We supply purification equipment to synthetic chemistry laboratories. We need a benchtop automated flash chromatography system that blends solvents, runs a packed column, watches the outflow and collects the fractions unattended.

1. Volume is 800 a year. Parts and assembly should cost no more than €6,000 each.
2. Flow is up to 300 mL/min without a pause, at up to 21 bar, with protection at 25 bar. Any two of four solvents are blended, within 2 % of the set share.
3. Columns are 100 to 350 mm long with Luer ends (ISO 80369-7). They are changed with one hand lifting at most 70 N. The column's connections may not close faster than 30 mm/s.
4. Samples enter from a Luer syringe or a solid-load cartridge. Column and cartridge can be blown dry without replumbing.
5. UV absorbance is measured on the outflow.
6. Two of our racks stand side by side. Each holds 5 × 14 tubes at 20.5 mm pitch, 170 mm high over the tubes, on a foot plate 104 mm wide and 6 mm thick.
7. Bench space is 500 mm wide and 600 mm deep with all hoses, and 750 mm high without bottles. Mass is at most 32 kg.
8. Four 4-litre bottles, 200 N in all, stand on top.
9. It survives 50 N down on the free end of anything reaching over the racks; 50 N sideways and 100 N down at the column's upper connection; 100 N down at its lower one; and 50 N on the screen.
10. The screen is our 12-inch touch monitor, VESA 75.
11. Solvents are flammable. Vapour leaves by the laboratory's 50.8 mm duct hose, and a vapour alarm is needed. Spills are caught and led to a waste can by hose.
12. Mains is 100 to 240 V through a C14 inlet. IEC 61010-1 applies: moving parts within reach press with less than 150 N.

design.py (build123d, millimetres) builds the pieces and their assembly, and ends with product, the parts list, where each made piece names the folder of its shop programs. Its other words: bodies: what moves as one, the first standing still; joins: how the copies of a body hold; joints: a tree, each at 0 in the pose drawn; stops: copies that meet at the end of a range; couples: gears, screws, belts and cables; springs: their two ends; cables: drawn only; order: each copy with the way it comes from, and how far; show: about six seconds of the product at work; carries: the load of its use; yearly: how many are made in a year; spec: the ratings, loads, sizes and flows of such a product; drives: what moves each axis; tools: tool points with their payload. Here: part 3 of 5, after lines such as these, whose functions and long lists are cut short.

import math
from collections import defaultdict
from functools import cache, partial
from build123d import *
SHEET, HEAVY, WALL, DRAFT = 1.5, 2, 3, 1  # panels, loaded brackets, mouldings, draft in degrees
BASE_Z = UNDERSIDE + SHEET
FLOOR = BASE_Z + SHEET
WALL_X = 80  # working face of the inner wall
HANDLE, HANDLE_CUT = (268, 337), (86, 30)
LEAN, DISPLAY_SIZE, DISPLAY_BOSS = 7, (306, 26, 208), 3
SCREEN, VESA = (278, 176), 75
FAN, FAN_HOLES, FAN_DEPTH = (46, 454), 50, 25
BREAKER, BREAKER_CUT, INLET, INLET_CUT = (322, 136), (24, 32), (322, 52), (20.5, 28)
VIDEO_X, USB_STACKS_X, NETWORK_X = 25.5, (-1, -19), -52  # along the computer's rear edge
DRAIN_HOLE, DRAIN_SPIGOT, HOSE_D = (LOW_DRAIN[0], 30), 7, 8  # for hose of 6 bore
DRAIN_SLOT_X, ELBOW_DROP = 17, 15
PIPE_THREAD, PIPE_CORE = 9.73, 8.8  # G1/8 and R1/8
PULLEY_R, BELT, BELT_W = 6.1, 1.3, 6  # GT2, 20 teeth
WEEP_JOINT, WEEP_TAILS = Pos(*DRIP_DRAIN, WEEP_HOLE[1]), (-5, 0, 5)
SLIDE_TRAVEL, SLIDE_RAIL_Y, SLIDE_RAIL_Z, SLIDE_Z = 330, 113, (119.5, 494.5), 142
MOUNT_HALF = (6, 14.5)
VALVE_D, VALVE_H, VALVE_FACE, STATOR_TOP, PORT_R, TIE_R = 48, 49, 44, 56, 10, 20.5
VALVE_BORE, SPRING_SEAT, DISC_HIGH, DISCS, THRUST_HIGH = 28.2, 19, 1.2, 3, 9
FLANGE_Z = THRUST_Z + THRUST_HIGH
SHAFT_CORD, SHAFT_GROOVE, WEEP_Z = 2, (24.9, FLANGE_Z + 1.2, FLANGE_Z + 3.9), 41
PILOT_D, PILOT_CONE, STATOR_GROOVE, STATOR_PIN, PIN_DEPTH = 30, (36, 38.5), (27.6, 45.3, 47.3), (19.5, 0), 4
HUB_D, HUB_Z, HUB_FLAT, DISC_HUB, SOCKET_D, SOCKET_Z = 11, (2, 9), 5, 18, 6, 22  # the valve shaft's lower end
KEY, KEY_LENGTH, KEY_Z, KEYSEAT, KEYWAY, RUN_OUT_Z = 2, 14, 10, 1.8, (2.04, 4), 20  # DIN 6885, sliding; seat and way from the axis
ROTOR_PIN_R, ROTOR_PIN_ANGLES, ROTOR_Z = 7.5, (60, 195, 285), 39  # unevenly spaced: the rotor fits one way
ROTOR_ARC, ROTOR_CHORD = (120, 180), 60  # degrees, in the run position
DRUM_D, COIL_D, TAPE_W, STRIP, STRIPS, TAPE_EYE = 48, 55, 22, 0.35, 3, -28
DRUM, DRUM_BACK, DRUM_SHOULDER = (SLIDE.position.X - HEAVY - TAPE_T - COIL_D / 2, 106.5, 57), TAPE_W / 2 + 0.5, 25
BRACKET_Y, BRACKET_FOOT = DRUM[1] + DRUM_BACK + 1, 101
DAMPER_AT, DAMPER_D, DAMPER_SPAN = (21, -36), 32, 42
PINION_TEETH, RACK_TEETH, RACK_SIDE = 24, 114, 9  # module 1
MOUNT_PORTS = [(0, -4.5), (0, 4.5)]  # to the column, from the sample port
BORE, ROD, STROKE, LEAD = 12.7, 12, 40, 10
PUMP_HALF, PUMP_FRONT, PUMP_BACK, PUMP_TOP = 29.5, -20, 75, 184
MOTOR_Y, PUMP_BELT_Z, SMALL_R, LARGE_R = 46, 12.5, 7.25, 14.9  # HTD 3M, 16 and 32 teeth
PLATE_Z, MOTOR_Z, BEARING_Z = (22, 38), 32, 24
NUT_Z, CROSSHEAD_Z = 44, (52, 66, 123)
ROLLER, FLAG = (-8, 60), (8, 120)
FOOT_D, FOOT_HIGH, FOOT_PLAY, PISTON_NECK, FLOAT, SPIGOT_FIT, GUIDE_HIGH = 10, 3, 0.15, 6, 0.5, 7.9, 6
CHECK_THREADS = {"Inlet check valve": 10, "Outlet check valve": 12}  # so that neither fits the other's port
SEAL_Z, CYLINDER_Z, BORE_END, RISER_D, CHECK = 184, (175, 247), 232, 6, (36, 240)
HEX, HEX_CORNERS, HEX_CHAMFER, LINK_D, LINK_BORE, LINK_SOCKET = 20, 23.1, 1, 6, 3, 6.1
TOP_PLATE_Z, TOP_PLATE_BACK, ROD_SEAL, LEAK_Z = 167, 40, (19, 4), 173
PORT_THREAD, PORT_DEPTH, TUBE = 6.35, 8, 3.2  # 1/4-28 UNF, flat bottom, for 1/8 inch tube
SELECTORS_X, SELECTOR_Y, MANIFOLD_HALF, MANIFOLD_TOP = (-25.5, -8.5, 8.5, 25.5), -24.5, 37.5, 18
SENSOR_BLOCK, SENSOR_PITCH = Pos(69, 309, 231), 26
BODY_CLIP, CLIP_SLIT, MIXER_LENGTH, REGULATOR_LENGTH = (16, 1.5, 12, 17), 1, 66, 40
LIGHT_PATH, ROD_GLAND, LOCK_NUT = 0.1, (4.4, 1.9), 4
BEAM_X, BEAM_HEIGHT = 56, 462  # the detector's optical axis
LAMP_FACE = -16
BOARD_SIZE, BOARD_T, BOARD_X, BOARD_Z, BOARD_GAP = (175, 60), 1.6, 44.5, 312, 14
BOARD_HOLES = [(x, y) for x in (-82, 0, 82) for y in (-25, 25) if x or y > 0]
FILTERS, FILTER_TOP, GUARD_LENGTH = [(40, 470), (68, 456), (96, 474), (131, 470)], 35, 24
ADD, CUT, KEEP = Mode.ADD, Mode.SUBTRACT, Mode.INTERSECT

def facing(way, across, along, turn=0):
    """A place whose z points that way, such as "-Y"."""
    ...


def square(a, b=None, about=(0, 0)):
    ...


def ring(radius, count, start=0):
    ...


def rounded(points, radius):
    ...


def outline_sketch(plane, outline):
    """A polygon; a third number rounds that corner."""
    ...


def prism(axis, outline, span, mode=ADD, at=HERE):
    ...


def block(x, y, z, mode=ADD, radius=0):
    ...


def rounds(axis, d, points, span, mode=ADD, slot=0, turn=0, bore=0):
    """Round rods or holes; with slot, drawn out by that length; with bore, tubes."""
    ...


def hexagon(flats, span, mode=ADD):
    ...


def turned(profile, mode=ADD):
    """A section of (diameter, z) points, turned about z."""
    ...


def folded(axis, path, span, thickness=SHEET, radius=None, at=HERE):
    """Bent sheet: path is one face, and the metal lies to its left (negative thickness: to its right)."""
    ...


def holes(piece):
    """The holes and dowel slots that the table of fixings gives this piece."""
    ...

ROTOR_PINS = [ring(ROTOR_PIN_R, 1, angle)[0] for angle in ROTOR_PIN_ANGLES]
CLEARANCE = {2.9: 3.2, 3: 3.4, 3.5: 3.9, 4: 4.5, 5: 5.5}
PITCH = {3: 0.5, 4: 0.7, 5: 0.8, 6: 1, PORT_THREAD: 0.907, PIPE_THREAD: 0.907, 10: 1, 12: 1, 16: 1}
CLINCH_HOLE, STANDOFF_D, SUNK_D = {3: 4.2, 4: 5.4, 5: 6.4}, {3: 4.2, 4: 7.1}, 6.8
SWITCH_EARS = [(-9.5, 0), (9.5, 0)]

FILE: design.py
def make_mount_block():
    """The sample port and the column's spike each have their own line to the injection valve."""
    x, z = MOUNT_HALF
    with BuildPart() as mount:
        block((-x, x), (-9, 22), (-z, z), radius=1)
        holes("Mount block")
        for span in ((-z, MOUNT_PORTS[0][1] + 1.5), (MOUNT_PORTS[1][1] - 1.5, z)):
            rounds("Z", 1.5, [(0, 0)], span, CUT)
        rounds("Y", 2.2, MOUNT_PORTS, (-1, 22), CUT)
    return mount.part


LUER_BORE, LUER_DEPTH = 2, 9.2
LUER_FOOT = 0.5 - PORT_DEPTH  # on its PTFE washer
LUER_STEM = [(LUER_BORE, LUER_FOOT), (4.6, LUER_FOOT), (5, LUER_FOOT + 0.2), (5, -5.1), (PORT_THREAD, -4.4), (PORT_THREAD, 0.5), (5, 0.5), (5, 2.5), (12, 2.5), (12, 7.5)]
LUER_HEX, LUER_MOUTH, LUER_LENGTH, LUER_TAPER = 10, 4.3, 7.5, 0.06  # ISO 80369-7
LUER_NECK, LUG_D, LUG_Z = 6.7, 7.8, 11.2  # ISO 80369-7


def luer_socket(top):
    return [(LUER_MOUTH, top), (3.8, top - (LUER_MOUTH - 3.8) / LUER_TAPER), (3.8, top - LUER_DEPTH), (LUER_BORE, top - LUER_DEPTH)]


def make_luer_port():
    """Female Luer lock, with its two lugs."""
    with BuildPart() as port:
        prism("Z", [(s * x, s * y) for s in (1, -1) for x, y in ((2, -2.6), (4, -1), (4, 1), (2, 2.6))], (LUG_Z, 12))
        rounds("Z", LUG_D, [(0, 0)], (LUG_Z, 12), KEEP, bore=6)
        turned([*LUER_STEM, (LUER_NECK, 7.5), (LUER_NECK, 12), *luer_socket(12)])
        hexagon(LUER_HEX, (-PORT_DEPTH, 12), KEEP)
    return port.part


def make_luer_spike():
    with BuildPart() as spike:
        turned([*LUER_STEM, (6, 7.5), (6, 14), (3.95 + LUER_TAPER * LUER_LENGTH, 14), (3.95, 14 + LUER_LENGTH), (LUER_BORE, 14 + LUER_LENGTH)])
        hexagon(LUER_HEX, (-PORT_DEPTH, 22), KEEP)
    return spike.part


def make_lower_fitting():
    """The column's outlet socket."""
    with BuildPart() as fitting:
        turned([(0, -13), (24, -13), (24, 0), (8.5, 0), (8.5, 2), (10, 2), (10, 7.3), (8.6, 8), *luer_socket(8), (LUER_BORE, -8), (0, -8)])
        hexagon(HEX, (-13, 8), KEEP)
        holes("Lower fitting")
        rounds("Y", 1.5, [(0, -7)], (0, 3), CUT)
    return fitting.part


def make_spring_bracket():
    back = BRACKET_Y + HEAVY
    with BuildPart() as bracket:
        folded("X", [(BRACKET_FOOT, FLOOR), (back, FLOOR), (back, DRUM[2] + 10)], (20, 70), HEAVY)
        holes("Spring bracket")
    return bracket.part


def make_spring_drum():
    back, rim, front = 0.2 - DRUM_BACK, TAPE_W / 2 + 0.3, DRUM_SHOULDER - DRUM_BACK - 0.2
    with BuildPart() as drum:
        turned([(6.1, back), (DRUM_D - 1, back), (DRUM_D, back + 0.5), (DRUM_D, rim), (COIL_D + 2, rim), (COIL_D + 2, front), (6.1, front)])
    return drum.part


def make_valve_body():
    """What weeps past the rotor is shut in between the O-rings of shaft and stator, and leaves by the side port.
    The port opens into the wide part of the bore, which the shaft's O-ring passes untouched; a cone of 20 degrees leads it in."""
    with BuildPart() as body:
        turned([(33, 0), (VALVE_D, 0), (VALVE_D, VALVE_H), (PILOT_D + 0.8, VALVE_H), (PILOT_D, VALVE_H - 1), (PILOT_D, PILOT_CONE[1]), (VALVE_BORE, PILOT_CONE[0]),
                (VALVE_BORE, SPRING_SEAT), (18, SPRING_SEAT), (18, 17), (33, 17)])
        rounds("Z", 3, [STATOR_PIN], (VALVE_H - PIN_DEPTH, VALVE_H), CUT)
        block((-25, -20), (-15, 15), (0, 17), CUT)
        block((-25, -10), (-4, 4), (0, 17), CUT)
        rounds("Z", 4.2, ring(TIE_R, 4, 45), (0, VALVE_H), CUT)
        holes("Valve body")
    return body.part


def make_valve_shaft():
    """Its flange backs the rotor and stands on the thrust bearing. It slides on the motor's key, so the disc springs alone load the rotor as it wears."""
    flange, hub, (groove, low, high), (foot, shoulder) = VALVE_BORE - 0.15, HUB_D - 0.02, SHAFT_GROOVE, HUB_Z
    with BuildPart() as shaft:
        turned([(SOCKET_D + 0.6, foot), (hub - 0.6, foot), (hub, foot + 0.3), (hub, shoulder), (11.6, shoulder), (11.98, shoulder + 0.5), (11.98, FLANGE_Z), (flange, FLANGE_Z), (flange, low), (groove, low), (groove, high),
                (flange, high), (flange, ROTOR_Z), (0, ROTOR_Z), (0, SOCKET_Z), (SOCKET_D, SOCKET_Z), (SOCKET_D, foot + 0.3)])
        rounds("X", 3, [(0, RUN_OUT_Z)], (0, flange / 2), CUT)
        block((0, KEYWAY[1]), (-KEYWAY[0] / 2, KEYWAY[0] / 2), (foot, RUN_OUT_Z), CUT)
        block((-HUB_D, -HUB_FLAT), (-HUB_D / 2, HUB_D / 2), HUB_Z, CUT)
        rounds("Z", 3, ROTOR_PINS, (ROTOR_Z - 3.3, ROTOR_Z), CUT)
    return shaft.part


GROOVE_W, GROOVE_DEPTH, LAND_W, RELIEF_DEPTH = 1.5, 1, 3.7, 0.5
ROTOR_D = 2 * PORT_R + LAND_W


def rotor_grooves(z):
    """Ports, every 60 degrees from x: air, waste, pumps, column, sample port, cartridge. The rotor joins, turned by
    0, run: pumps to column, sample port to waste; 60, load: pumps to cartridge, sample port to column; 120: air to column;
    180: air to cartridge, sample port to waste; 240: pumps to cartridge, sample port shut; 300, prime: pumps to waste, air to column."""
    return [Edge.make_circle(PORT_R, Plane.XY.offset(z), *ROTOR_ARC), Edge.make_line(*[(*p, z) for p in ring(PORT_R, 2, ROTOR_CHORD)])]


def rotor_vent():
    return Edge.make_line(*[(*p, ROTOR_Z) for p in ring(ROTOR_D / 2 + 1, 2, ROTOR_CHORD + 90)])


def make_valve_rotor():
    """One groove joins neighbouring ports, the other opposite ones."""
    with BuildPart() as rotor:
        rounds("Z", ROTOR_D, [(0, 0)], (ROTOR_Z, VALVE_FACE))
        with BuildSketch(Plane.XY.offset(VALVE_FACE)) as hollows:
            Circle(PORT_R - LAND_W / 2)
            Rectangle(ROTOR_D, LAND_W, rotation=ROTOR_CHORD, mode=CUT)
            fillet(hollows.vertices().filter_by(lambda v: abs(Vector(v).dot(Vector(*ring(1, 1, ROTOR_CHORD + 90)[0]))) < LAND_W), 2.4)
        extrude(amount=-RELIEF_DEPTH, mode=CUT)
        with BuildSketch(Plane.XY.offset(VALVE_FACE)):
            SlotArc(rotor_grooves(0)[0], GROOVE_W)
            SlotCenterToCenter(2 * PORT_R, GROOVE_W, rotation=ROTOR_CHORD)
        extrude(amount=-GROOVE_DEPTH, mode=CUT)
        rounds("Z", GROOVE_W, [(0, 0)], (ROTOR_Z, ROTOR_Z + RELIEF_DEPTH), CUT, slot=ROTOR_D + 2, turn=ROTOR_CHORD + 90)
        rounds("Z", 1, ring(PORT_R / 2, 2, ROTOR_CHORD + 90), (ROTOR_Z, VALVE_FACE), CUT)
        rounds("Z", 3.05, ROTOR_PINS, (ROTOR_Z, ROTOR_Z + 3), CUT)
    return rotor.part


def make_valve_stator():
    """Its spigot centres it in the body, and the pin lets it go on one way only."""
    spigot, (groove, low, high) = PILOT_D - 0.05, STATOR_GROOVE
    with BuildPart() as stator:
        turned([(0, VALVE_FACE), (spigot - 0.6, VALVE_FACE), (spigot, VALVE_FACE + 0.3), (spigot, low), (groove, low), (groove, high), (spigot, high), (spigot, VALVE_H),
                (VALVE_D, VALVE_H), (VALVE_D, STATOR_TOP - 0.5), (VALVE_D - 1, STATOR_TOP), (0, STATOR_TOP)])
        rounds("Z", 3.1, [STATOR_PIN], (VALVE_H, STATOR_TOP), CUT)
        holes("Valve stator")
        rounds("Z", 1.5, ring(PORT_R, 6), (VALVE_FACE, STATOR_TOP), CUT)
    return stator.part


def make_index_disc():
    """A hole for each position, and a second one beside the first to tell it. It sits on the valve shaft, its set screw on the flat."""
    foot, top = HUB_Z
    with BuildPart() as disc:
        turned([(HUB_D, foot), (DISC_HUB - 0.6, foot), (DISC_HUB, foot + 0.3), (DISC_HUB, top - 1), (30, top - 1), (30, top), (HUB_D, top)])
        rounds("Z", 1, ring(13, 6) + ring(13, 1, 195), (top - 1, top), CUT)
        holes("Index disc")
    return disc.part


# ---------------------------------------------------------------- pump


def pump_cheek(front):
    return [(front, 0), (PUMP_BACK, 0), (PUMP_BACK, 95), (68, 95), (42, 118), (42, PUMP_TOP), (front, PUMP_TOP)]


def make_pump_housing():
    """Front and outer cheek; its slot guides the crosshead's roller."""
    x = (-PUMP_HALF - SHEET, -PUMP_HALF)
    with BuildPart() as housing:
        folded("Z", [(-PUMP_HALF, 0), (-PUMP_HALF, PUMP_FRONT), (PUMP_HALF - 0.5, PUMP_FRONT)], (0, PUMP_TOP), -SHEET)
        prism("X", pump_cheek(PUMP_FRONT + SHEET), x)
        block(x, (56, PUMP_BACK), (0, 20), CUT)
        rounds("X", 10.3, [(ROLLER[0], ROLLER[1] + STROKE / 2)], x, CUT, slot=STROKE + 2, turn=90)
        holes("Pump housing")
    return housing.part


def make_pump_side():
    x, front = (PUMP_HALF, PUMP_HALF + SHEET), PUMP_FRONT - SHEET
    with BuildPart() as side:
        prism("X", pump_cheek(front), x)
        prism("X", [(front, PUMP_TOP), (42, PUMP_TOP), (42, PUMP_TOP + 13, 4), (front, PUMP_TOP + 13, 4)], x)
        holes("Pump side")
    return side.part


def make_bearing_plate():
    """Carries the screw's bearings and, in slots that tension the belt, the motor."""
    low, high = PLATE_Z
    with BuildPart() as plate:
        block((-PUMP_HALF, PUMP_HALF), (PUMP_FRONT + 0.5, PUMP_BACK), (low, high), radius=2)
        block((-PUMP_HALF, PUMP_HALF), (16, PUMP_BACK), (MOTOR_Z, high), CUT)
        turned([(0, low), (17, low), (17, BEARING_Z), (22, BEARING_Z), (22, high - 0.4), (22.8, high), (0, high)], CUT)
        rounds("Z", 38.3, [(0, MOTOR_Y)], PLATE_Z, CUT, slot=2, turn=90)
        rounds("Z", CLEARANCE[4], square(47.14, about=(0, MOTOR_Y)), PLATE_Z, CUT, slot=2, turn=90)
        holes("Bearing plate")
    return plate.part


def make_bearing_retainer():
    with BuildPart() as retainer:
        block((-21, 21), (-14, 14), (PLATE_Z[1], PLATE_Z[1] + 3), radius=3)
        rounds("Z", 18, [(0, 0)], (PLATE_Z[1], PLATE_Z[1] + 3), CUT)
        holes("Bearing retainer")
    return retainer.part


def make_cylinder_plate():
    """What passes the piston's seal gathers above the rod seal, and leaves by the drilling to the weep nipple."""
    (seat, deep), low = ROD_SEAL, TOP_PLATE_Z
    with BuildPart() as plate:
        block((-PUMP_HALF, PUMP_HALF), (PUMP_FRONT + 0.5, TOP_PLATE_BACK), (low, PUMP_TOP), radius=2)
        turned([(0, low), (seat + 0.8, low), (seat, low + 0.4), (seat, low + deep), (15, low + deep), (15, CYLINDER_Z[0]), (16, CYLINDER_Z[0]), (16, PUMP_TOP), (0, PUMP_TOP)], CUT)
        rounds("Y", 3.2, [(0, LEAK_Z)], (0, TOP_PLATE_BACK), CUT)
        rounds("Y", 5 - PITCH[5], [(0, LEAK_Z)], (TOP_PLATE_BACK - 9, TOP_PLATE_BACK), CUT)
        holes("Cylinder plate")
    return plate.part


def make_crosshead():
    low, flange, top = CROSSHEAD_Z
    with BuildPart() as head:
        prism("Y", [(-27, low), (21, low), (21, flange), (15, flange, 5.5), (15, top), (-15, top), (-15, flange, 5.5), (-27, flange)], (-15, 15))
        turned([(0, low), (24.9, low), (24.1, low + 0.4), (24.1, low + 23), (13, low + 23), (13, 116), (0, 116)], CUT)
        rounds("Z", FOOT_D + 2 * FLOAT, [(0, 0)], (top - FOOT_HIGH, top), CUT)
        rounds("X", 3, [FLAG], (-15, -8.5), CUT)
        holes("Crosshead")
    return head.part


def make_piston_keeper():
    """A fork over the piston's foot: it draws the piston back and lets it find its bore."""
    top, half = CROSSHEAD_Z[2], PISTON_NECK / 2 + FLOAT
    with BuildPart() as keeper:
        block((-15, 15), (-9, 12), (top, top + SHEET), radius=2)
        rounds("Z", 2 * half, [(0, -6)], (top, top + SHEET), CUT, slot=12, turn=90)
        holes("Piston keeper")
    return keeper.part


def make_piston():
    """Its foot floats sideways in the crosshead, and its head is guided by the bush."""
    top, collar = CROSSHEAD_Z[2], SEAL_Z - GUIDE_HIGH
    foot, neck = top - FOOT_HIGH, (top - FOOT_PLAY, top + 2.5)
    with BuildPart() as piston:
        turned([(0, foot), (FOOT_D - 2, foot), (FOOT_D, foot + 0.3), (FOOT_D, neck[0]), (PISTON_NECK, neck[0]), (PISTON_NECK, neck[1]), (ROD, neck[1]), (ROD, collar - 1.5), (ROD - 1, collar),
                (SPIGOT_FIT, collar), (SPIGOT_FIT, SEAL_Z + 4.7), (SPIGOT_FIT - 0.6, SEAL_Z + 5), (0, SEAL_Z + 5)])
        holes("Piston")
    return piston.part


def make_guide_bush():
    """Takes the side load off the seal and keeps the piston off the bore."""
    bore, across = SPIGOT_FIT + 0.1, BORE - 0.08
    with BuildPart() as bush:
        turned([(bore, 0), (across, 0), (across, GUIDE_HIGH - 0.3), (across - 0.6, GUIDE_HIGH), (bore, GUIDE_HIGH)])
    return bush.part


def make_cylinder():
    """The roof rises to the port, which is the highest point inside, so each stroke drives the gas out first. The bore is honed to Ra 0.2 after the head is welded."""
    (low, top), slope = CYLINDER_Z, 0.3  # of a drill's point, by its diameter
    with BuildPart() as cylinder:
        turned([(13.7, low), (14.8, low), (16, low + 0.6), (16, BORE_END), (HEX_CORNERS, BORE_END), (HEX_CORNERS, top - HEX_CHAMFER), (HEX - 0.5, top), (0, top),
                (0, CHECK[1] - 1 + slope * RISER_D), (RISER_D, CHECK[1] - 1), (RISER_D, BORE_END + slope * (BORE - RISER_D)), (BORE, BORE_END), (BORE, low + 1.5)])
        hexagon(HEX, CYLINDER_Z, KEEP)
        rounds("Y", LINK_SOCKET, [(0, CHECK[1])], (7.5, HEX / 2), CUT)
        rounds("Y", LINK_BORE, [(0, CHECK[1])], (-0.5, 7.5), CUT)
    return cylinder.part


def make_check_body():
    """It stands 16 clear of the cylinder's cap, for the welding torch. A second spanner holds it while its valves are tightened."""
    inlet, outlet = CHECK_THREADS.values()
    with BuildPart() as body:
        turned([(0, -17), (HEX - 0.5, -17), (HEX_CORNERS, HEX_CHAMFER - 17), (HEX_CORNERS, 17 - HEX_CHAMFER), (HEX - 0.5, 17), (0, 17)])
        hexagon(HEX, (-17, 17), KEEP)
        rounds("Y", LINK_SOCKET, [(0, 0)], (HEX / 2 - 2, HEX / 2), CUT)  # a seat for the welding jig's centre
        turned([(0, -17), (inlet, -17), (inlet, -7.5), (inlet - 1, -7.5), (inlet - 1, -5.5), (2.5, -5.5), (2.5, 5.5), (outlet - 1, 5.5), (outlet - 1, 7.5), (outlet, 7.5), (outlet, 17), (0, 17)], CUT)
        rounds("Y", LINK_SOCKET, [(0, 0)], (-HEX / 2, -5), CUT)
        rounds("Y", LINK_BORE, [(0, 0)], (-5, 0.5), CUT)
    return body.part


def make_link_tube():
    with BuildPart() as tube:
        rounds("Y", LINK_D, [(0, CHECK[1])], (7.5, CHECK[0] - 5), bore=LINK_BORE)
    return tube.part


# ---------------------------------------------------------------- fluid parts, detector and boards


def make_manifold():
    """Four inlets, each through its valve to one gallery, and one outlet. Every fill passes the same way, so both pumps draw the same blend."""
    gallery = SELECTOR_Y - 3.5
    with BuildPart() as manifold:
        block((-MANIFOLD_HALF, MANIFOLD_HALF), (-41, 0), (-8, MANIFOLD_TOP), radius=1)
        holes("Manifold")
        rounds("Y", 2.5, [(x, 0) for x in SELECTORS_X], (SELECTOR_Y + 2.5, 0), CUT)
        rounds("Z", 2.5, [(x, SELECTOR_Y + y) for x in SELECTORS_X for y in (-3.5, 3.5)], (-0.5, MANIFOLD_TOP), CUT)
        rounds("X", 3.5, [(gallery, 0)], (-MANIFOLD_HALF, MANIFOLD_HALF), CUT)
        rounds("Y", 2.5, [(0, 0)], (-41, gallery), CUT)
    return manifold.part


def make_sensor_block():
    """The passage is narrower than the tube, which bottoms on the ports' floors."""
    ports = [(0, s * SENSOR_PITCH / 2) for s in (-1, 1)]
    with BuildPart() as body:
        block((-11, 11), (-24, 24), (-12, 16), radius=1)
        holes("Sensor block")
        rounds("Y", 2.5, [(0, 0)], (-24, 24), CUT)
        rounds("Z", PIPE_THREAD, ports, (6.5, 16), CUT)  # G1/8
        rounds("Z", PIPE_CORE, ports, (5, 16), CUT)
        rounds("Z", 2, ports, (0, 16), CUT)
        rounds("Z", 2, [(0, 0)], (-12, 0), CUT)
    return body.part


def make_lamp_housing():
    back = WALL_X - BEAM_X
    with BuildPart() as housing:
        prism("X", [(-32, -34, 2), (28, -34, 2), (28, 34, 2), (-50, 34, 2), (-50, -18, 2), (-32, -18, 8)], (LAMP_FACE, back))
        rounds("X", 32, [(0, 0)], (LAMP_FACE, back - 5), CUT)
        rounds("Y", 8, [(0, 0)], (-50, 0), CUT)
        rounds("Y", 9, [(0, 0)], (-50, -41.5), CUT)
        holes("Lamp housing")
    return housing.part


def make_flow_cell():
    """Two quartz rods leave a gap for the light; most of the flow passes round them. An O-ring seals on each rod, so neither holder bottoms:
    the gap is set by turning one against an absorbance standard (10 degrees are 0.025), and locked by the nuts."""
    gland = 12 - PORT_DEPTH - ROD_GLAND[1]
    with BuildPart() as cell:
        block((-10, WALL_X - BEAM_X), (-12, 12), (-14, 14), radius=1)
        holes("Flow cell")
        rounds("Y", 3.1, [(0, 0)], (-12, 12), CUT)
        for span in ((-12, -gland), (gland, 12)):
            rounds("Y", ROD_GLAND[0], [(0, 0)], span, CUT)
        rounds("Z", 1.5, [(0, 0)], (-14, 14), CUT)
    return cell.part

def make_spectrometer_bracket():
    wall = WALL_X - BEAM_X
    with BuildPart() as bracket:
        folded("Y", [(-14, -13), (-14, 42), (wall - HEAVY, 42), (wall - HEAVY, 61)], (-15, 11), -HEAVY)
        rounds("X", CLEARANCE[3], [(-4, 4), (-4, 26)], (-14, -12), CUT, slot=5, turn=90)
        holes("Spectrometer bracket")
    return bracket.part


def make_board():
    with BuildPart() as board:
        prism("Z", rounded(square(*BOARD_SIZE), 2), (0, BOARD_T))
        rounds("Z", 3.2, BOARD_HOLES, (0, BOARD_T), CUT)
    return board.part


make_control_board = make_motor_board = make_board


# ---------------------------------------------------------------- bought: standard parts

HEADS = {"Pan screw": {3: (5.6, 2.4), 4: (8, 3.1)}, "Cap screw": {3: (5.5, 3), 4: (7, 4)}, "Button screw": {3: (5.7, 1.65), 4: (7.6, 2.2)}, "Tapping screw": {2.9: (5.5, 2.4), 3.5: (6.6, 2.9)}}


@cache
def make_standard(name):
    """A screw, rivet, clinch nut or standoff, from its name."""
    kind, size = name.rsplit(" ", 1)
    d, length = [*map(float, size.lstrip("M").split("x")), 0][:2]
    tip = [(0, -length), (0.77 * d, -length), (d, 0.12 * d - length)]
    with BuildPart() as part:
        if kind == "Clinch nut":
            across, high = {3: (6.3, 1.5), 4: (7.9, 2), 5: (8.7, 2)}[d]
            turned([(d, -0.9), (CLINCH_HOLE[d], -0.9), (CLINCH_HOLE[d], 0), (across, 0), (across, high), (d, high)])
        elif kind == "Standoff":
            rounds("Z", STANDOFF_D[d], [(0, 0)], (0, length), bore=d)
        elif kind == "Rivet":
            dome = [(1.75 * d, 0), (1.35 * d, 0.36 * d), (0.6 * d, 0.57 * d), (0, 0.6 * d)]
            turned([*[(a, -length - z) for a, z in dome[::-1]], (d, -length), (d, 0), *dome])
        elif kind == "Set screw":
            turned([*tip, (d, 0), (0, 0)])
            hexagon(d / 2, (-0.39 * length, 0), CUT)
        elif kind == "Sunk screw":
            turned([*tip, (d, -0.62 * d), (2.24 * d, 0), (0, 0)])
            hexagon(2, (-1.3, 0), CUT)
        else:
            across, high = HEADS[kind][d]
            if kind == "Tapping screw":
                tip = [(0, -length), (0.2 * d, -length), (d, 0.8 * d - length)]
            shoulder, crown = {"Cap screw": (0.9, 0.9), "Button screw": (0.2, 0.45)}.get(kind, (0.45, 0.6))
            turned([*tip, (d, 0), (across, 0), (across, shoulder * high), (crown * across, high), (0, high)])
            if kind in ("Cap screw", "Button screw"):
                hexagon(0.75 * d if kind == "Cap screw" else 0.63 * d, (0.45 * high, high), CUT)
            else:
                for a, b in ((0.5, 0.12), (0.12, 0.5)):
                    prism("Z", square(a * across, b * across), (0.45 * high, high), CUT)
    return part.part


def make_nut(d, flats, high):
    with BuildPart() as nut:
        hexagon(flats, (0, high))
        rounds("Z", d, [(0, 0)], (0, high), CUT)
    return nut.part


def make_ring(bore, across, high):
    """A washer, shim, bearing ring or sleeve."""
    with BuildPart() as washer:
        rounds("Z", across, [(0, 0)], (0, high), bore=bore)
    return washer.part


def make_pin(d, length):
    with BuildPart() as pin:
        turned([(0, 0), (d - 0.6, 0), (d, 0.3), (d, length - 0.3), (d - 0.6, length), (0, length)])
    return pin.part


def make_bonding_bolt():
    with BuildPart() as bolt:
        hexagon(10, (0, 4))
        turned([(0, -20), (4.8, -20), (6, -19.4), (6, 0), (0, 0)])
    return bolt.part


def make_earth_lug():
    with BuildPart() as lug:
        rounds("Z", 9, [(0, 0)], (0, 1), bore=4.3)
        block((4, 10), (-2, 2), (0, 1))
        block((9, 17), (-2.5, 2.5), (0, 4))
    return lug.part


def make_shoulder_screw():
    """ISO 7379, 6 x 25, M5."""
    top = DRUM_SHOULDER + 4.5
    with BuildPart() as screw:
        turned([(0, -9.5), (5, -9.5), (5, 0), (5.97, 0), (5.97, DRUM_SHOULDER), (10, DRUM_SHOULDER), (10, top), (0, top)])
        hexagon(3, (top - 2.5, top), CUT)
    return screw.part


def make_buffer(d, high, stud, length):
    with BuildPart() as buffer:
        turned([(0, -length), (stud, -length), (stud, 0), (d, 0), (d, high - 1), (d - 2, high), (0, high)])
    return buffer.part


def make_guide_roller():
    with BuildPart() as roller:
        turned([(0, -6), (3, -6), (3, 0), (7, 0), (7, 0.5), (10, 0.5), (10, 7), (0, 7)])
        hexagon(2, (5, 7), CUT)
    return roller.part


def make_board_spacer():
    with BuildPart() as spacer:
        hexagon(5.5, (0, BOARD_GAP))
        rounds("Z", 3, [(0, 0)], (-6, 0))
        rounds("Z", 3, [(0, 0)], (BOARD_GAP - 7, BOARD_GAP), CUT)
    return spacer.part


def make_foot():
    with BuildPart() as foot:
        turned([(4.5, 0), (20, 0), (18, BASE_Z), (10, BASE_Z), (10, 4), (4.5, 4)])
    return foot.part


def make_grommet(hole, bore, sheet):
    with BuildPart() as grommet:
        turned([(bore, -sheet - 1.5), (hole + 1.2, -sheet - 1.5), (hole + 1.2, -sheet), (hole, -sheet), (hole, 0), (hole + 4, 0), (hole + 4, 2), (hole + 2, 3), (bore, 3)])
    return grommet.part


def make_hose_clip():
    with BuildPart() as clip:
        rounds("Y", 25, [(24, 12.5)], (-6, 6))
        block((-6, 24), (-6, 6), (0, 3))
        rounds("Y", 22, [(24, 12.5)], (-6, 6), CUT)
        rounds("Z", CLEARANCE[4], [(0, 0)], (0, 3), CUT)
    return clip.part


def make_p_clip(bore, band, width, reach, slit=0):
    """One that only guides is drawn shut. One that grips has a slit between its two tabs, which its screw draws together."""
    centre, across, tabs = [(reach, bore / 2 + band)], (-width / 2, width / 2), 2 * band + slit if slit else band
    with BuildPart() as clip:
        rounds("Y", bore + 2 * band, centre, across)
        block((-width / 2, reach + band), across, (0, tabs))
        rounds("Y", bore, centre, across, CUT)
        if slit:
            block((-width / 2, reach), across, (band, band + slit), CUT)
        rounds("Z", CLEARANCE[3], [(0, 0)], (0, tabs), CUT)
    return clip.part


def snap_barbs(width, half):
    """Two barbs that catch behind a panel whose face is z = 0."""
    for s in (-1, 1):
        prism("X", [(s * (half - 1), -SHEET), (s * (half + 0.5), -SHEET), (s * half, -SHEET - 4), (s * (half - 1), -SHEET - 4)], (-width / 2, width / 2))


def make_handle():
    long, high = HANDLE_CUT
    with BuildPart() as handle:
        prism("Z", rounded(square(long + 10, high + 8), 3), (0, 2))
        prism("Z", rounded(square(long - 0.2, high - 0.2), 2), (-14, 0))
        prism("Z", rounded(square(long - 4, high - 4), 2), (-12, 2), CUT)
        snap_barbs(30, high / 2 - 0.1)
    return handle.part


# ---------------------------------------------------------------- bought: guides and drives


def make_rail(width, high, length, stations):
    with BuildPart() as rail:
        w, g = width / 2, 0.7 * high
        prism("X", [(-w, 0), (w, 0), (w, g - 1), (w - 0.8, g), (w, g + 1), (w, high), (-w, high), (-w, g + 1), (0.8 - w, g), (-w, g - 1)], (0, length))
        rounds("Z", 3.5, [(x, 0) for x in stations], (0, high), CUT)
        rounds("Z", 6, [(x, 0) for x in stations], (3.5 if width > 9 else 3, high), CUT)
    return rail.part


def make_guide_block(piece, width, length, high, rail_w, rail_h):
    """Its face is z = 0, and the rail's foot lies high below."""
    w, g, top = rail_w / 2 + 0.03, 0.7 * rail_h - high, rail_h - high + 0.03
    with BuildPart() as guide:
        block((-length / 2, length / 2), (-width / 2, width / 2), (rail_w / 3 - 1 - high, 0))
        prism("X", [(-w, -high), (w, -high), (w, g - 0.98), (w - 0.78, g), (w, g + 0.98), (w, top), (-w, top), (-w, g + 0.98), (0.78 - w, g), (-w, g - 0.98)], (-length / 2, length / 2), CUT)
        holes(piece)
    return guide.part


def make_stepper(piece, size, length, pilot, shaft):
    """The face is z = 0, and the shaft points to +z."""
    a, b, c = size / 2, size / 2 - 0.07 * size, size / 2 - 0.14 * size
    octagon = lambda e: [(-e, -a), (e, -a), (a, -e), (a, e), (e, a), (-e, a), (-a, e), (-a, -e)]
    with BuildPart() as motor:
        prism("Z", octagon(c), (-length, 0))
        for span in ((-8, 0), (-length, 8 - length)):
            prism("Z", octagon(b), span)
        rounds("Z", pilot, [(0, 0)], (0, 1.6))
        turned([(0, 6 - length), (0.6 * size + 0.4, 6 - length), (0.6 * size + 0.4, -8), (shaft + 0.06, -8), (shaft + 0.06, 2), (0, 2)], CUT)
        holes(piece)
    return motor.part


def make_rotor(size, length, shaft, reach, flat):
    with BuildPart() as rotor:
        turned([(0, 6.05 - length), (0.6 * size, 6.05 - length), (0.6 * size, -8.05), (shaft, -8.05), (shaft, reach), (0, reach)])
        block((flat, shaft), (-shaft, shaft), (4, reach), CUT)
    return rotor.part


def make_pump_encoder():
    with BuildPart() as encoder:
        rounds("Z", 40, [(0, 0)], (-63, -51))
        block((-8, 8), (-25, -15), (-61, -51))
    return encoder.part


def make_pulley(piece, radius, teeth, width, bore, hub, hub_z):
    half, flange = width / 2 + 0.5, 2 * radius + 4.8
    with BuildPart() as pulley:
        rounds("Z", 2 * radius, [(0, 0)], (-half, half))
        rounds("Z", 1.1 * math.pi * radius / teeth, ring(radius - 0.1, teeth, 180 / teeth), (-half, half), CUT)
        for span in ((-half - 1, -half), (half, half + 1)):
            rounds("Z", flange, [(0, 0)], span)
        rounds("Z", hub, [(0, 0)], hub_z)
        rounds("Z", bore, [(0, 0)], (-15, 15), CUT)
        holes(piece)
    return pulley.part


def make_idler():
    with BuildPart() as idler:
        turned([(6.06, -4.5), (17, -4.5), (17, -3.5), (2 * PULLEY_R, -3.5), (2 * PULLEY_R, 3.5), (17, 3.5), (17, 4.5), (6.06, 4.5)])
    return idler.part


def make_idler_sleeve():
    with BuildPart() as sleeve:
        turned([(4.1, -5.5), (7, -5.5), (7, -4.55), (6, -4.55), (6, 4.55), (7, 4.55), (7, 5.5), (4.1, 5.5)])
    return sleeve.part


def make_belt(near, far, distance, width, thickness=BELT, turn=0):
    """A toothed belt round two pulleys, drawn from its teeth's roots outward."""
    slant = math.asin((near - far) / distance)
    with BuildPart() as belt:
        for grow, mode in ((thickness, ADD), (0, CUT)):
            ends = [(x + r * math.sin(slant), r * math.cos(slant)) for x, r in ((0, near + grow), (distance, far + grow))]
            with BuildSketch(Plane.XY.offset(-width / 2).rotated((0, 0, turn))):
                with BuildLine():
                    (ax, ay), (bx, by) = ends
                    Line((ax, -ay), (bx, -by))
                    ThreePointArc((bx, -by), (distance + far + grow, 0), (bx, by))
                    Line((bx, by), (ax, ay))
                    ThreePointArc((ax, ay), (-near - grow, 0), (ax, -ay))
                make_face()
            extrude(amount=width, dir=(0, 0, 1), mode=mode)
    return belt.part


def make_ball_screw():
    with BuildPart() as screw:
        turned([(0, 2), (6, 2), (6, 18.5), (8, 18.5), (8, PLATE_Z[1]), (12, PLATE_Z[1]), (12, 114.5), (11, 115), (0, 115)])
        block((2.5, 4), (-3, 3), (2, 16), CUT)
    return screw.part


def make_ball_nut():
    with BuildPart() as nut:
        turned([(12.06, NUT_Z), (40, NUT_Z), (40, NUT_Z + 8), (24, NUT_Z + 8), (24, NUT_Z + 30), (12.06, NUT_Z + 30)])
        block((-20, 20), (-14, 14), (NUT_Z, NUT_Z + 30), KEEP)
        holes("Ball nut")
    return nut.part


def make_valve_motor():
    with BuildPart() as motor:
        turned([(0, -74), (30, -74), (30, -36), (32, -36), (32, 0), (16, 0), (16, 2), (6.06, 2), (6.06, -10), (0, -10)])
        holes("Valve motor")
    return motor.part


def make_valve_motor_shaft():
    d, tip = SOCKET_D - 0.02, SOCKET_Z - 4
    with BuildPart() as shaft:
        turned([(0, -HEAVY - 9.95), (d, -HEAVY - 9.95), (d, tip - 0.3), (d - 0.6, tip), (0, tip)])
        rounds("X", KEY, [(0, KEY_Z)], (KEYSEAT, d), CUT, slot=KEY_LENGTH - KEY, turn=90)
    return shaft.part


def make_valve_motor_key():
    """DIN 6885 A, 2 x 2 x 14."""
    with BuildPart() as key:
        rounds("X", KEY, [(0, KEY_Z)], (KEYSEAT, KEYSEAT + KEY), slot=KEY_LENGTH - KEY, turn=90)
    return key.part


def make_disc_spring():
    """DIN 2093 B 28, 1.8 free and 1.2 as fitted: 1110 N. With three in series, 0.15 off in the stack changes that by 6%."""
    with BuildPart() as spring:
        turned([(14.2, DISC_HIGH - 1), (26.7, 0), (28, 0), (28, 1), (15.5, DISC_HIGH), (14.2, DISC_HIGH)])
    return spring.part


def make_damper():
    """Runs free as the slide is lifted, with 57 N by hand. Spring and weight turn it with 0.7 N m, its rating, at 20 rpm: the slide closes at 25 mm/s.
    At rest all 57 N seat the column's Luer tapers, 52 with a spring 10% weak; 21 bar parts them with 30 N, and the relief valve's 25 bar with 36."""
    with BuildPart() as damper:
        rounds("Z", 10, [(0, 0)], (0, HEAVY), slot=DAMPER_SPAN, turn=90)
        turned([(0, -HEAVY), (8, -HEAVY), (8, 0), (DAMPER_D, 0), (DAMPER_D, 10), (DAMPER_D - 2, 11), (0, 11)])
        rounds("Z", 6.06, [(0, 0)], (-HEAVY, 5), CUT)
        holes("Damper")
    return damper.part


def make_damper_pinion():
    """Involute teeth of 20 degrees, with 0.1 of backlash."""
    pitch = PINION_TEETH / 2
    base = pitch * math.cos(math.radians(20))
    involute = lambda r: math.tan(math.acos(min(base / r, 1))) - math.acos(min(base / r, 1))
    flank = [(r, (math.pi / 4 - 0.05) / pitch + involute(pitch) - involute(r)) for r in (pitch - 1.25, base, pitch - 0.25, pitch + 0.15, pitch + 0.55, pitch + 1)]
    tooth = [*[(r, -half) for r, half in flank], *flank[::-1]]
    with BuildPart() as pinion:
        prism("Z", [(r * math.cos(a), r * math.sin(a)) for k in range(PINION_TEETH) for r, half in tooth for a in [half + math.tau * k / PINION_TEETH]], (-13, -7))
        rounds("Z", 6, [(0, 0)], (-8, 4.95))
    return pinion.part


def make_damper_rack():
    slope = math.tan(math.radians(20))
    gap = [(-1, -math.pi / 4 - slope), (1.25, 1.25 * slope - math.pi / 4), (1.25, math.pi / 4 - 1.25 * slope), (-1, math.pi / 4 + slope)]
    length = RACK_TEETH * math.pi
    with BuildPart() as rack:
        prism("X", [(-1, 0), *[(y, z + math.pi * k) for k in range(1, RACK_TEETH) for y, z in gap], (-1, length), (RACK_SIDE - 1, length), (RACK_SIDE - 1, 0)], (-RACK_SIDE, 0))
        holes("Damper rack")
    return rack.part


def make_spring_coil():
    """Three strips 0.35 x 22, coiled free to 42, which is 120 times their thickness: 47 N, and 25000 lifts."""
    with BuildPart() as coil:
        rounds("Z", COIL_D, [(0, 0)], (-TAPE_W / 2, TAPE_W / 2), bore=DRUM_D)
    return coil.part


def make_spring_tape():
    eye = SLIDE_Z + TAPE_EYE - DRUM[2]
    with BuildPart() as tape:
        block((-STRIP / 2, STRIP / 2), (-TAPE_W / 2, TAPE_W / 2), (0, eye + 8))
        rounds("X", CLEARANCE[3], [(0, eye)], (-STRIP, STRIP), CUT)
    return tape.part


def make_chain_anchor():
    """The chain's end link and the links of its standing run; the links of the bight and of the moving run are left off"""
    with BuildPart() as chain:
        block((6, 8), (-8, 8), (-100, 22))
        for k in range(5):
            for y in ((-8, -6.5), (6.5, 8)):
                prism("Y", rounded(square(15, 19, (0.5, -10 - 20 * k)), 4), y)
            block((-7, -5.5), (-8, 8), (-13 - 20 * k, -7 - 20 * k))
        holes("Chain anchor")
    return chain.part


def make_chain_end():
    with BuildPart() as link:
        block((-7, 7), (-8, 8), (-20, 0))
        block((-5.5, 5.5), (-6, 6.5), (-20, 0), CUT)
        block((-7, 7), (-8, -6), (0, 17))
        holes("Chain end")
    return link.part


def make_optical_switch():
    with BuildPart() as switch:
        rounds("Z", 6.4, [(0, 0)], (0, 3), slot=19)
        block((-3.2, 3.2), (-6.7, 6.7), (0, 13))
        block((-3.2, 3.2), (-2.5, 2.5), (3, 13), CUT)
        rounds("Z", 3.2, SWITCH_EARS, (0, 3), CUT)
    return switch.part


# ---------------------------------------------------------------- bought: fluid parts and detector


NUT_TIP = [(5, -PORT_DEPTH), (5, -5), (PORT_THREAD, -5)]


def make_tube_nut():
    """Flangeless nut with its ferrule."""
    with BuildPart() as nut:
        turned([(TUBE, -PORT_DEPTH), *NUT_TIP, (PORT_THREAD, 2), (8.5, 2), (8.5, 9), (TUBE, 9)])
    return nut.part


def make_port_plug():
    with BuildPart() as plug:
        turned([(0, -PORT_DEPTH), *NUT_TIP, (PORT_THREAD, 0), (0, 0)])
        hexagon(3, (-3, 0), CUT)
    return plug.part


def make_cell_window():
    tip, nose, head = LIGHT_PATH / 2 - 12, 0.3 - PORT_DEPTH, LOCK_NUT + 0.5
    with BuildPart() as window:
        turned([(0, tip), (2, tip), (2, nose), (5, nose), *NUT_TIP[1:], (PORT_THREAD, head), (10, head), (10, 10), (3, 10), (3, 9), (0, 9)])
    return window.part


def make_lamp_window():
    """Shuts the hot lamp off from the flow cell."""
    with BuildPart() as window:
        turned([(6, -5), (10, -5), (10, 0), (13, 0), (13, 1), (6, 1), (6, -1), (0, -1), (0, -3), (6, -3)])
    return window.part


def make_line_valve(across, high):
    """A check or relief valve that screws into a 1/4-28 port, and has the same port in its other end."""
    with BuildPart() as valve:
        turned([(1.5, -PORT_DEPTH), *NUT_TIP, (PORT_THREAD, 2), (across, 4), (across, high), (PORT_THREAD, high), (PORT_THREAD, high - PORT_DEPTH + 1.5), (5.45, high - PORT_DEPTH + 1.5), (5.45, high - PORT_DEPTH), (1.5, high - PORT_DEPTH)])
    return valve.part


def make_line_unit(piece, length, chamber):
    """A mixer or regulator with a 1/4-28 port in each end; the elements or the poppet in its chamber are left off"""
    half, across = length / 2, BODY_CLIP[0]
    with BuildPart() as unit:
        turned([(1.5, -half), (across - 1, -half), (across, 0.5 - half), (across, half - 0.5), (across - 1, half), (1.5, half), (1.5, half - 10), (chamber, half - 10), (chamber, 10 - half), (1.5, 10 - half)])
        holes(piece)
    return unit.part


def make_weep_nipple():
    with BuildPart() as nipple:
        hexagon(7, (0, 3))
        turned([(0, -5), (5, -5), (5, 1), (2.4, 1), (2.4, 6), (3, 6), (2.2, 9), (0, 9)])
        rounds("Z", 1.6, [(0, 0)], (-5, 9), CUT)
    return nipple.part


BARB = [(0, 0), (6, 0), (6, 14), (DRAIN_SPIGOT, 14), (5.6, 20), (0, 20)]


def barbs(*places):
    """Tails for hose of 6 bore, open to each other."""
    for profile, mode in ((BARB, ADD), ([(0, 0), (4.4, 0), (4.4, 20), (0, 20)], CUT)):
        for place in places:
            plane = Plane(place * Plane.XZ.location)
            revolve(outline_sketch(plane, [(d / 2, z) for d, z in profile]), Axis(plane.origin, plane.y_dir), mode=mode)


def make_drain_elbow():
    with BuildPart() as elbow:
        block((-6, 6), (-6, 6), (-ELBOW_DROP - 6, -3), radius=1)
        rounds("Z", PIPE_THREAD, [(0, 0)], (-3, 7))
        barbs(facing("+Y", (0, -ELBOW_DROP), 2))
        rounds("Z", 6, [(0, 0)], (-ELBOW_DROP - 3, 7), CUT)
    return elbow.part


def make_hose_joint(*angles):
    """A tee or wye: one tail along z, and the others at these angles to it."""
    with BuildPart() as joint:
        rounds("Y", 12, [(0, 0)], (-4, 4))
        barbs(*[Rot(0, angle, 0) for angle in (0, *angles)])
    return joint.part


def make_weep_joint():
    """It lies in the drip tray's hose, and has a small tail for each weep tube."""
    tails = [(0, z) for z in WEEP_TAILS]
    with BuildPart() as joint:
        rounds("Z", 10, [(0, 0)], (-9, 9))
        rounds("X", 2.4, tails, (-13, 0))
        rounds("X", 3, tails, (-11, -10))
        barbs(Pos(0, 0, 3), Pos(0, 0, -3) * Rot(180, 0, 0))
        rounds("Z", 4.4, [(0, 0)], (-3, 3), CUT)
        rounds("X", 1.6, tails, (-13, 0), CUT)
    return joint.part


def make_hose_clamp():
    with BuildPart() as clamp:
        rounds("Z", HOSE_D + 1, [(0, 0)], (0, 5))
        block((3, 7.5), (-1.5, 1.5), (0, 5))
        rounds("Z", HOSE_D, [(0, 0)], (0, 5), CUT)
    return clamp.part


def make_luer_plug():
    """The two-start thread of its locking collar is drawn as two lips"""
    with BuildPart() as plug:
        turned([(0, 6), (LUER_MOUTH - 6 * LUER_TAPER, 6), (LUER_MOUTH, 12), (LUER_MOUTH, 12.5), (8, 12.5), (8, 10), (9.4, 10), (9.4, 13.5), (8, 14), (8, 16), (7, 17), (0, 17)])
        for x in ((3.4, 4.2), (-4.2, -3.4)):
            block(x, (-1.7, 1.7), (10, LUG_Z))
    return plug.part


def make_piston_seal():
    """A U-cup, open to the pressure; both lips are drawn free, into bore and spigot."""
    with BuildPart() as seal:
        turned([(8, 0), (BORE - 0.3, 0), (BORE - 0.3, 2.5), (BORE + 0.5, 4.2), (BORE - 0.2, 5), (BORE - 1, 5), (BORE - 1.5, 1.5), (9.1, 1.5), (8.8, 5), (8, 5), (7.6, 4.2), (8, 2.5)])
    return seal.part


def make_rod_seal():
    """A PTFE lip, turned up, in a steel case; case and lip are drawn free, into plate and rod."""
    across, high = ROD_SEAL
    with BuildPart() as seal:
        turned([(13, 0), (across + 0.08, 0), (across + 0.08, high - 0.4), (across - 0.6, high), (17, high), (17, 1.2), (14, 1.2), (12.7, high - 0.5), (ROD - 0.3, high - 0.5), (ROD - 0.3, high - 1)])
    return seal.part


O_CORD, O_GROOVE = 1.5, (3.6, 1.2)  # the groove is in the fitting's shoulder, so much wider than its thread, and squeezes the ring by 20%


def make_o_ring(bore, cord=O_CORD):
    with BuildPart() as seal:
        Torus((bore + cord) / 2, cord / 2)
    return seal.part


def make_check_valve(piece):
    """The inlet valve passes from its tube port to its stub, the outlet valve from its stub to its tube port."""
    stub = CHECK_THREADS[piece]
    with BuildPart() as valve:
        hexagon(stub + 6, (0, 12))
        rounds("Z", stub + O_GROOVE[0], [(0, 0)], (0, O_GROOVE[1]), CUT, bore=stub)
        rounds("Z", stub, [(0, 0)], (-8, 0))
        rounds("Z", 2, [(0, 0)], (-8, 12), CUT)
        holes(piece)
    return valve.part


def make_selector_valve():
    with BuildPart() as valve:
        block((-8, 8), (-15.5, 15.5), (0, 8))
        block((-8, 8), (-8.5, 8.5), (8, 60), radius=2)
        rounds("Z", 2.5, [(0, -3.5), (0, 3.5)], (0, 4.5), CUT)
        rounds("Y", 2.2, [(0, 3)], (-3.5, 3.5), CUT)
        holes("Selector valve")
    return valve.part


def make_diverter_valve():
    with BuildPart() as valve:
        block((-12, 12), (-10, 10), (0, 14), radius=2)
        rounds("Z", 19, [(0, 0)], (14, 42))
        rounds("X", 7, [(-4.5, 8), (4.5, 8)], (11, 15), bore=TUBE)
        rounds("X", 7, [(0, 8)], (-15, -11), bore=TUBE)
        holes("Diverter valve")
    return valve.part


def make_transducer():
    with BuildPart() as sensor:
        hexagon(17, (0, 8))
        rounds("Z", 10 + O_GROOVE[0], [(0, 0)], (0, O_GROOVE[1]), CUT)
        turned([(0, -2), (3, -2), (3, -8), (PIPE_THREAD, -8), (PIPE_THREAD, 8), (19, 8), (19, 50), (12, 50), (12, 56), (0, 56)])
    return sensor.part


def make_transducer_plug():
    with BuildPart() as plug:
        turned([(0, 56), (12, 56), (12, 50.5), (15, 50.5), (15, 66), (10, 70), (8, 80), (0, 80)])
    return plug.part


def make_tee():
    with BuildPart() as tee:
        rounds("Y", 11, [(0, 0)], (-12, 12))
        rounds("Z", 11, [(0, 0)], (-12, 0))
        rounds("Y", 8.5, [(0, 0)], (-22, 22))
        rounds("Z", 8.5, [(0, 0)], (-22, 0))
        for axis, span in (("Y", (-22, -14)), ("Y", (14, 22)), ("Z", (-22, -14))):
            rounds(axis, TUBE, [(0, 0)], span, CUT)
        rounds("Y", 2.4, [(0, 0)], (-14, 14), CUT)
        rounds("Z", 2.2, [(0, 0)], (-14, 0), CUT)
    return tee.part


def make_inlet_filter():
    with BuildPart() as weight:
        turned([(0, 0), (27, 0), (27, 2), (25, 2), (25, 30), (9, 31), (9, FILTER_TOP), (2.4, FILTER_TOP), (2.4, 25), (21, 25), (21, 2), (0, 2)])
        holes("Inlet filter")
    return weight.part


def make_kink_guard():
    """A close-wound spring, pushed over an inlet line where it leaves its nut; its turns are drawn as rings"""
    with BuildPart() as guard:
        turned([(TUBE, GUARD_LENGTH), (TUBE, 0), *[(5.2 if k % 2 else 4.5, k / 2) for k in range(2 * GUARD_LENGTH + 1)]])
    return guard.part


def make_bottle_cap():
    """For a 38-430 bottle neck."""
    with BuildPart() as cap:
        turned([(3.4, -15), (42, -15), (42, 15), (37, 15), (37, -12), (3.4, -12)])
        rounds("Z", 2, ring(21.3, 24), (-15, 12), CUT)
        rounds("Z", 1.8, ring(8, 2), (-15, -12), CUT)  # dip tube and vent
        for z in (-6, -2, 2, 6, 10):  # the thread is drawn as rings
            turned([(38, z - 1.2), (35, z - 0.3), (35, z + 0.3), (38, z + 1.2)])
    return cap.part


def make_lamp():
    with BuildPart() as lamp:
        turned([(0, -31), (24, -31), (28, -27), (28, -3), (31.8, -3), (31.8, 0), (48, 0), (48, 2), (34, 2), (34, 5), (0, 5)])
        holes("Lamp")
    return lamp.part


def make_lamp_cap():
    with BuildPart() as cap:
        turned([(0, 5), (32, 5), (32, 16), (29, 18), (0, 18)])
    return cap.part


def make_spectrometer():
    with BuildPart() as body:
        block((-12, 20), (-14, 9), (-14, 38), radius=1)
        rounds("Y", 9, [(0, 0)], (9, 27))
        rounds("Y", 3, [(0, 0)], (20, 27), CUT)
        holes("Spectrometer")
    return body.part


def make_spectrometer_board():
    with BuildPart() as board:
        block((-12, 20), (-22, -20.4), (-34, 38))
        block((-8, 16), (-20.4, -14), (-8, 30))
        block((-12, -4), (-28, -22), (-30, -16))
    return board.part


# ---------------------------------------------------------------- bought: electrics


def make_display_case():
    wide, deep, high = DISPLAY_SIZE
    with BuildPart() as case:
        prism("Y", rounded(square(wide, high), 11), (-deep, 0))
        fillet(case.faces().sort_by(Axis.Y)[-1].edges(), 3)
        fillet(case.faces().sort_by(Axis.Y)[0].edges(), 1.5)
        prism("Y", square(*[side + 2 for side in SCREEN]), (-deep, 3 - deep), CUT)
        prism("Y", rounded(square(100), 5), (0, DISPLAY_BOSS))
        for x in (-55, -15):
            block((x - 6, x + 6), (-16, -10), (-high / 2 - 1, -high / 2), radius=2)
        holes("Display case")
    return case.part


def make_display_glass():
    with BuildPart() as glass:
        prism("Y", square(*SCREEN), (-DISPLAY_SIZE[1], 2 - DISPLAY_SIZE[1]))
    return glass.part


def make_display_gasket():
    """Foam, drawn free."""
    deep = DISPLAY_SIZE[1]
    with BuildPart() as gasket:
        for grow, y, mode in ((2, 3, ADD), (-0.8, 1.3, CUT), (-10, 3, CUT)):
            prism("Y", square(*[side + grow for side in SCREEN]), (-deep, y - deep), mode)
    return gasket.part


def make_standby_button():
    with BuildPart() as button:
        turned([(0, -18), (16.8, -18), (16.8, 0), (20, 0), (19, 1.5), (14, 1.5), (14, 1), (13, 1), (12, 2.2), (0, 2.6)])
        snap_barbs(4, 8.3)
    return button.part


def make_breaker():
    wide, high = BREAKER_CUT
    with BuildPart() as breaker:
        prism("Z", rounded(square(wide + 4, high + 5), 1.5), (0, 2))
        prism("Z", square(wide - 0.2, high - 0.2), (-30, 0))
        snap_barbs(12, high / 2 - 0.1)
        for x, y in square(12, 20):
            block((x - 3, x + 3), (y - 0.4, y + 0.4), (-38, -30))
    return breaker.part


def make_breaker_rocker():
    with BuildPart() as rocker:
        prism("X", [(-13, 2), (13, 2), (13, 7), (0, 4), (-13, 3)], (-10, 10))
    return rocker.part


def make_mains_inlet():
    """IEC 60320 C14."""
    wide, high = INLET_CUT
    with BuildPart() as inlet:
        prism("Z", rounded(square(22, 49), 8), (-4, 0))
        prism("Z", square(wide - 0.3, high - 0.3), (-17, 2.5))
        prism("Z", [(-8, -12.2), (4, -12.2), (8, -8), (8, 8), (4, 12.2), (-8, 12.2)], (-14, 2.5), CUT)
        for x, y in ((-2, -7), (2, 0), (-2, 7)):
            block((x - 2, x + 2), (y - 1, y + 1), (-24, -1))
        holes("Mains inlet")
    return inlet.part


def make_fan():
    with BuildPart() as fan:
        for span in ((0, 4), (FAN_DEPTH - 4, FAN_DEPTH)):
            prism("Z", rounded(square(60), 4), span)
        rounds("Z", 60, [(0, 0)], (1, FAN_DEPTH - 1))
        rounds("Z", 57, [(0, 0)], (0, FAN_DEPTH), CUT)
        rounds("Z", 26, [(0, 0)], (0, FAN_DEPTH - 2))
        for a, b in ((58, 3), (3, 58)):
            prism("Z", square(a, b), (0, 2))
        with Locations(*[Rot(0, 0, 360 * k / 7) * Pos(19, 0, 13) * Rot(50, 0, 0) for k in range(7)]):
            Box(16, 17, 1)
        holes("Fan")
    return fan.part


def make_fan_guard():
    with BuildPart() as guard:
        for d in (14, 27, 40, 53):
            rounds("Z", d + 1.6, [(0, 0)], (0.8, 2.4), bore=d - 1.6)
        for turn in (45, 135):
            rounds("Z", 1.6, [(0, 0)], (0, 1.6), slot=68, turn=turn)
        rounds("Z", 8, square(FAN_HOLES), (0, 1.6))
        rounds("Z", 12.4, [(0, 0)], (0, 3), CUT)
        holes("Fan guard")
    return guard.part


def make_module(piece, wide, long, parts):
    """A bought board with its larger parts as (x, y, wide, long, high)."""
    with BuildPart() as board:
        prism("Z", rounded(square(wide, long), 2), (0, BOARD_T))
        for x, y, a, b, high in parts:
            prism("Z", square(a, b, (x, y)), (BOARD_T, BOARD_T + high))
        holes(piece)
    return board.part


def make_computer_ports():
    z = BOARD_T
    with BuildPart() as ports:
        block((NETWORK_X - 8, USB_STACKS_X[0] + 7.5), (33, 35), (z, z + 3))
        for x, wide, high in [(NETWORK_X, 16, 13.5)] + [(x, 15, 16.5) for x in USB_STACKS_X]:
            block((x - wide / 2, x + wide / 2), (33, 51.3), (z, z + high))
        for at in [(x, z + v) for x in USB_STACKS_X for v in (4.2, 12.7)]:
            prism("Y", square(12.5, 5.2, at), (42, 52), CUT)
        prism("Y", square(12, 9, (NETWORK_X, z + 7)), (38, 52), CUT)  # 8P8C
    return ports.part


def make_video_socket():
    z = BOARD_T + 6.5
    with BuildPart() as socket:
        block((VIDEO_X - 15.5, VIDEO_X + 15.5), (38, 51), (BOARD_T, z + 6))
        prism("Y", rounded([(VIDEO_X - 7, z - 4), (VIDEO_X + 7, z - 4), (VIDEO_X + 8.4, z + 4), (VIDEO_X - 8.4, z + 4)], 2), (51, 57))
        rounds("Y", 5, [(VIDEO_X + x, z) for x in (-12.5, 12.5)], (51, 57), bore=2.8)
    return socket.part


def make_computer_sink():
    with BuildPart() as sink:
        block((-30, 30), (-30, 20), (BOARD_T, 17))
        for x in range(-25, 26, 10):
            block((x - 3, x + 3), (-30, 20), (6, 17), CUT)
    return sink.part


def make_usb_socket():
    with BuildPart() as socket:
        block((-13, 13), (9, 33), (-BOARD_T, 0))
        block((-7.2, 7.2), (2, 16), (0, 7))
        block((-6.3, 6.3), (2, 12), (0.9, 6.1), CUT)
        holes("USB socket")
    return socket.part


def make_speaker():
    with BuildPart() as speaker:
        rounds("Z", 10, [(0, 0)], (0, 5), slot=52)
        turned([(0, 0), (42, 0), (42, 5), (24, 10), (24, 18), (0, 18)])
        turned([(0, 0), (36, 0), (12, 6), (0, 6)], CUT)
        holes("Speaker")
    return speaker.part


def make_power_supply():
    """Hangs by its two side holes."""
    with BuildPart() as supply:
        block((-107.5, 107.5), (-15, 15), (-115, 0))
        block((92, 107.5), (-15, 0), (-105, -10), CUT)
        for z in range(-100, -15, 12):
            block((-90, 80), (14, 15), (z, z + 4), CUT)
        holes("Power supply")
    return supply.part


def make_lamp_supply():
    with BuildPart() as supply:
        block((-28, 28), (-88, 88), (0, 32), radius=2)
        holes("Lamp supply")
    return supply.part


def make_air_pump():
    with BuildPart() as pump:
        block((-15, 15), (-54, 54), (0, 3), radius=4)
        block((-15, 15), (-40, -8), (3, 46), radius=3)
        rounds("Y", 28, [(0, 17)], (-8, 38))
        rounds("X", 5, [(-30, 40), (-18, 40)], (15, 25), bore=2.5)
        holes("Air pump")
    return pump.part
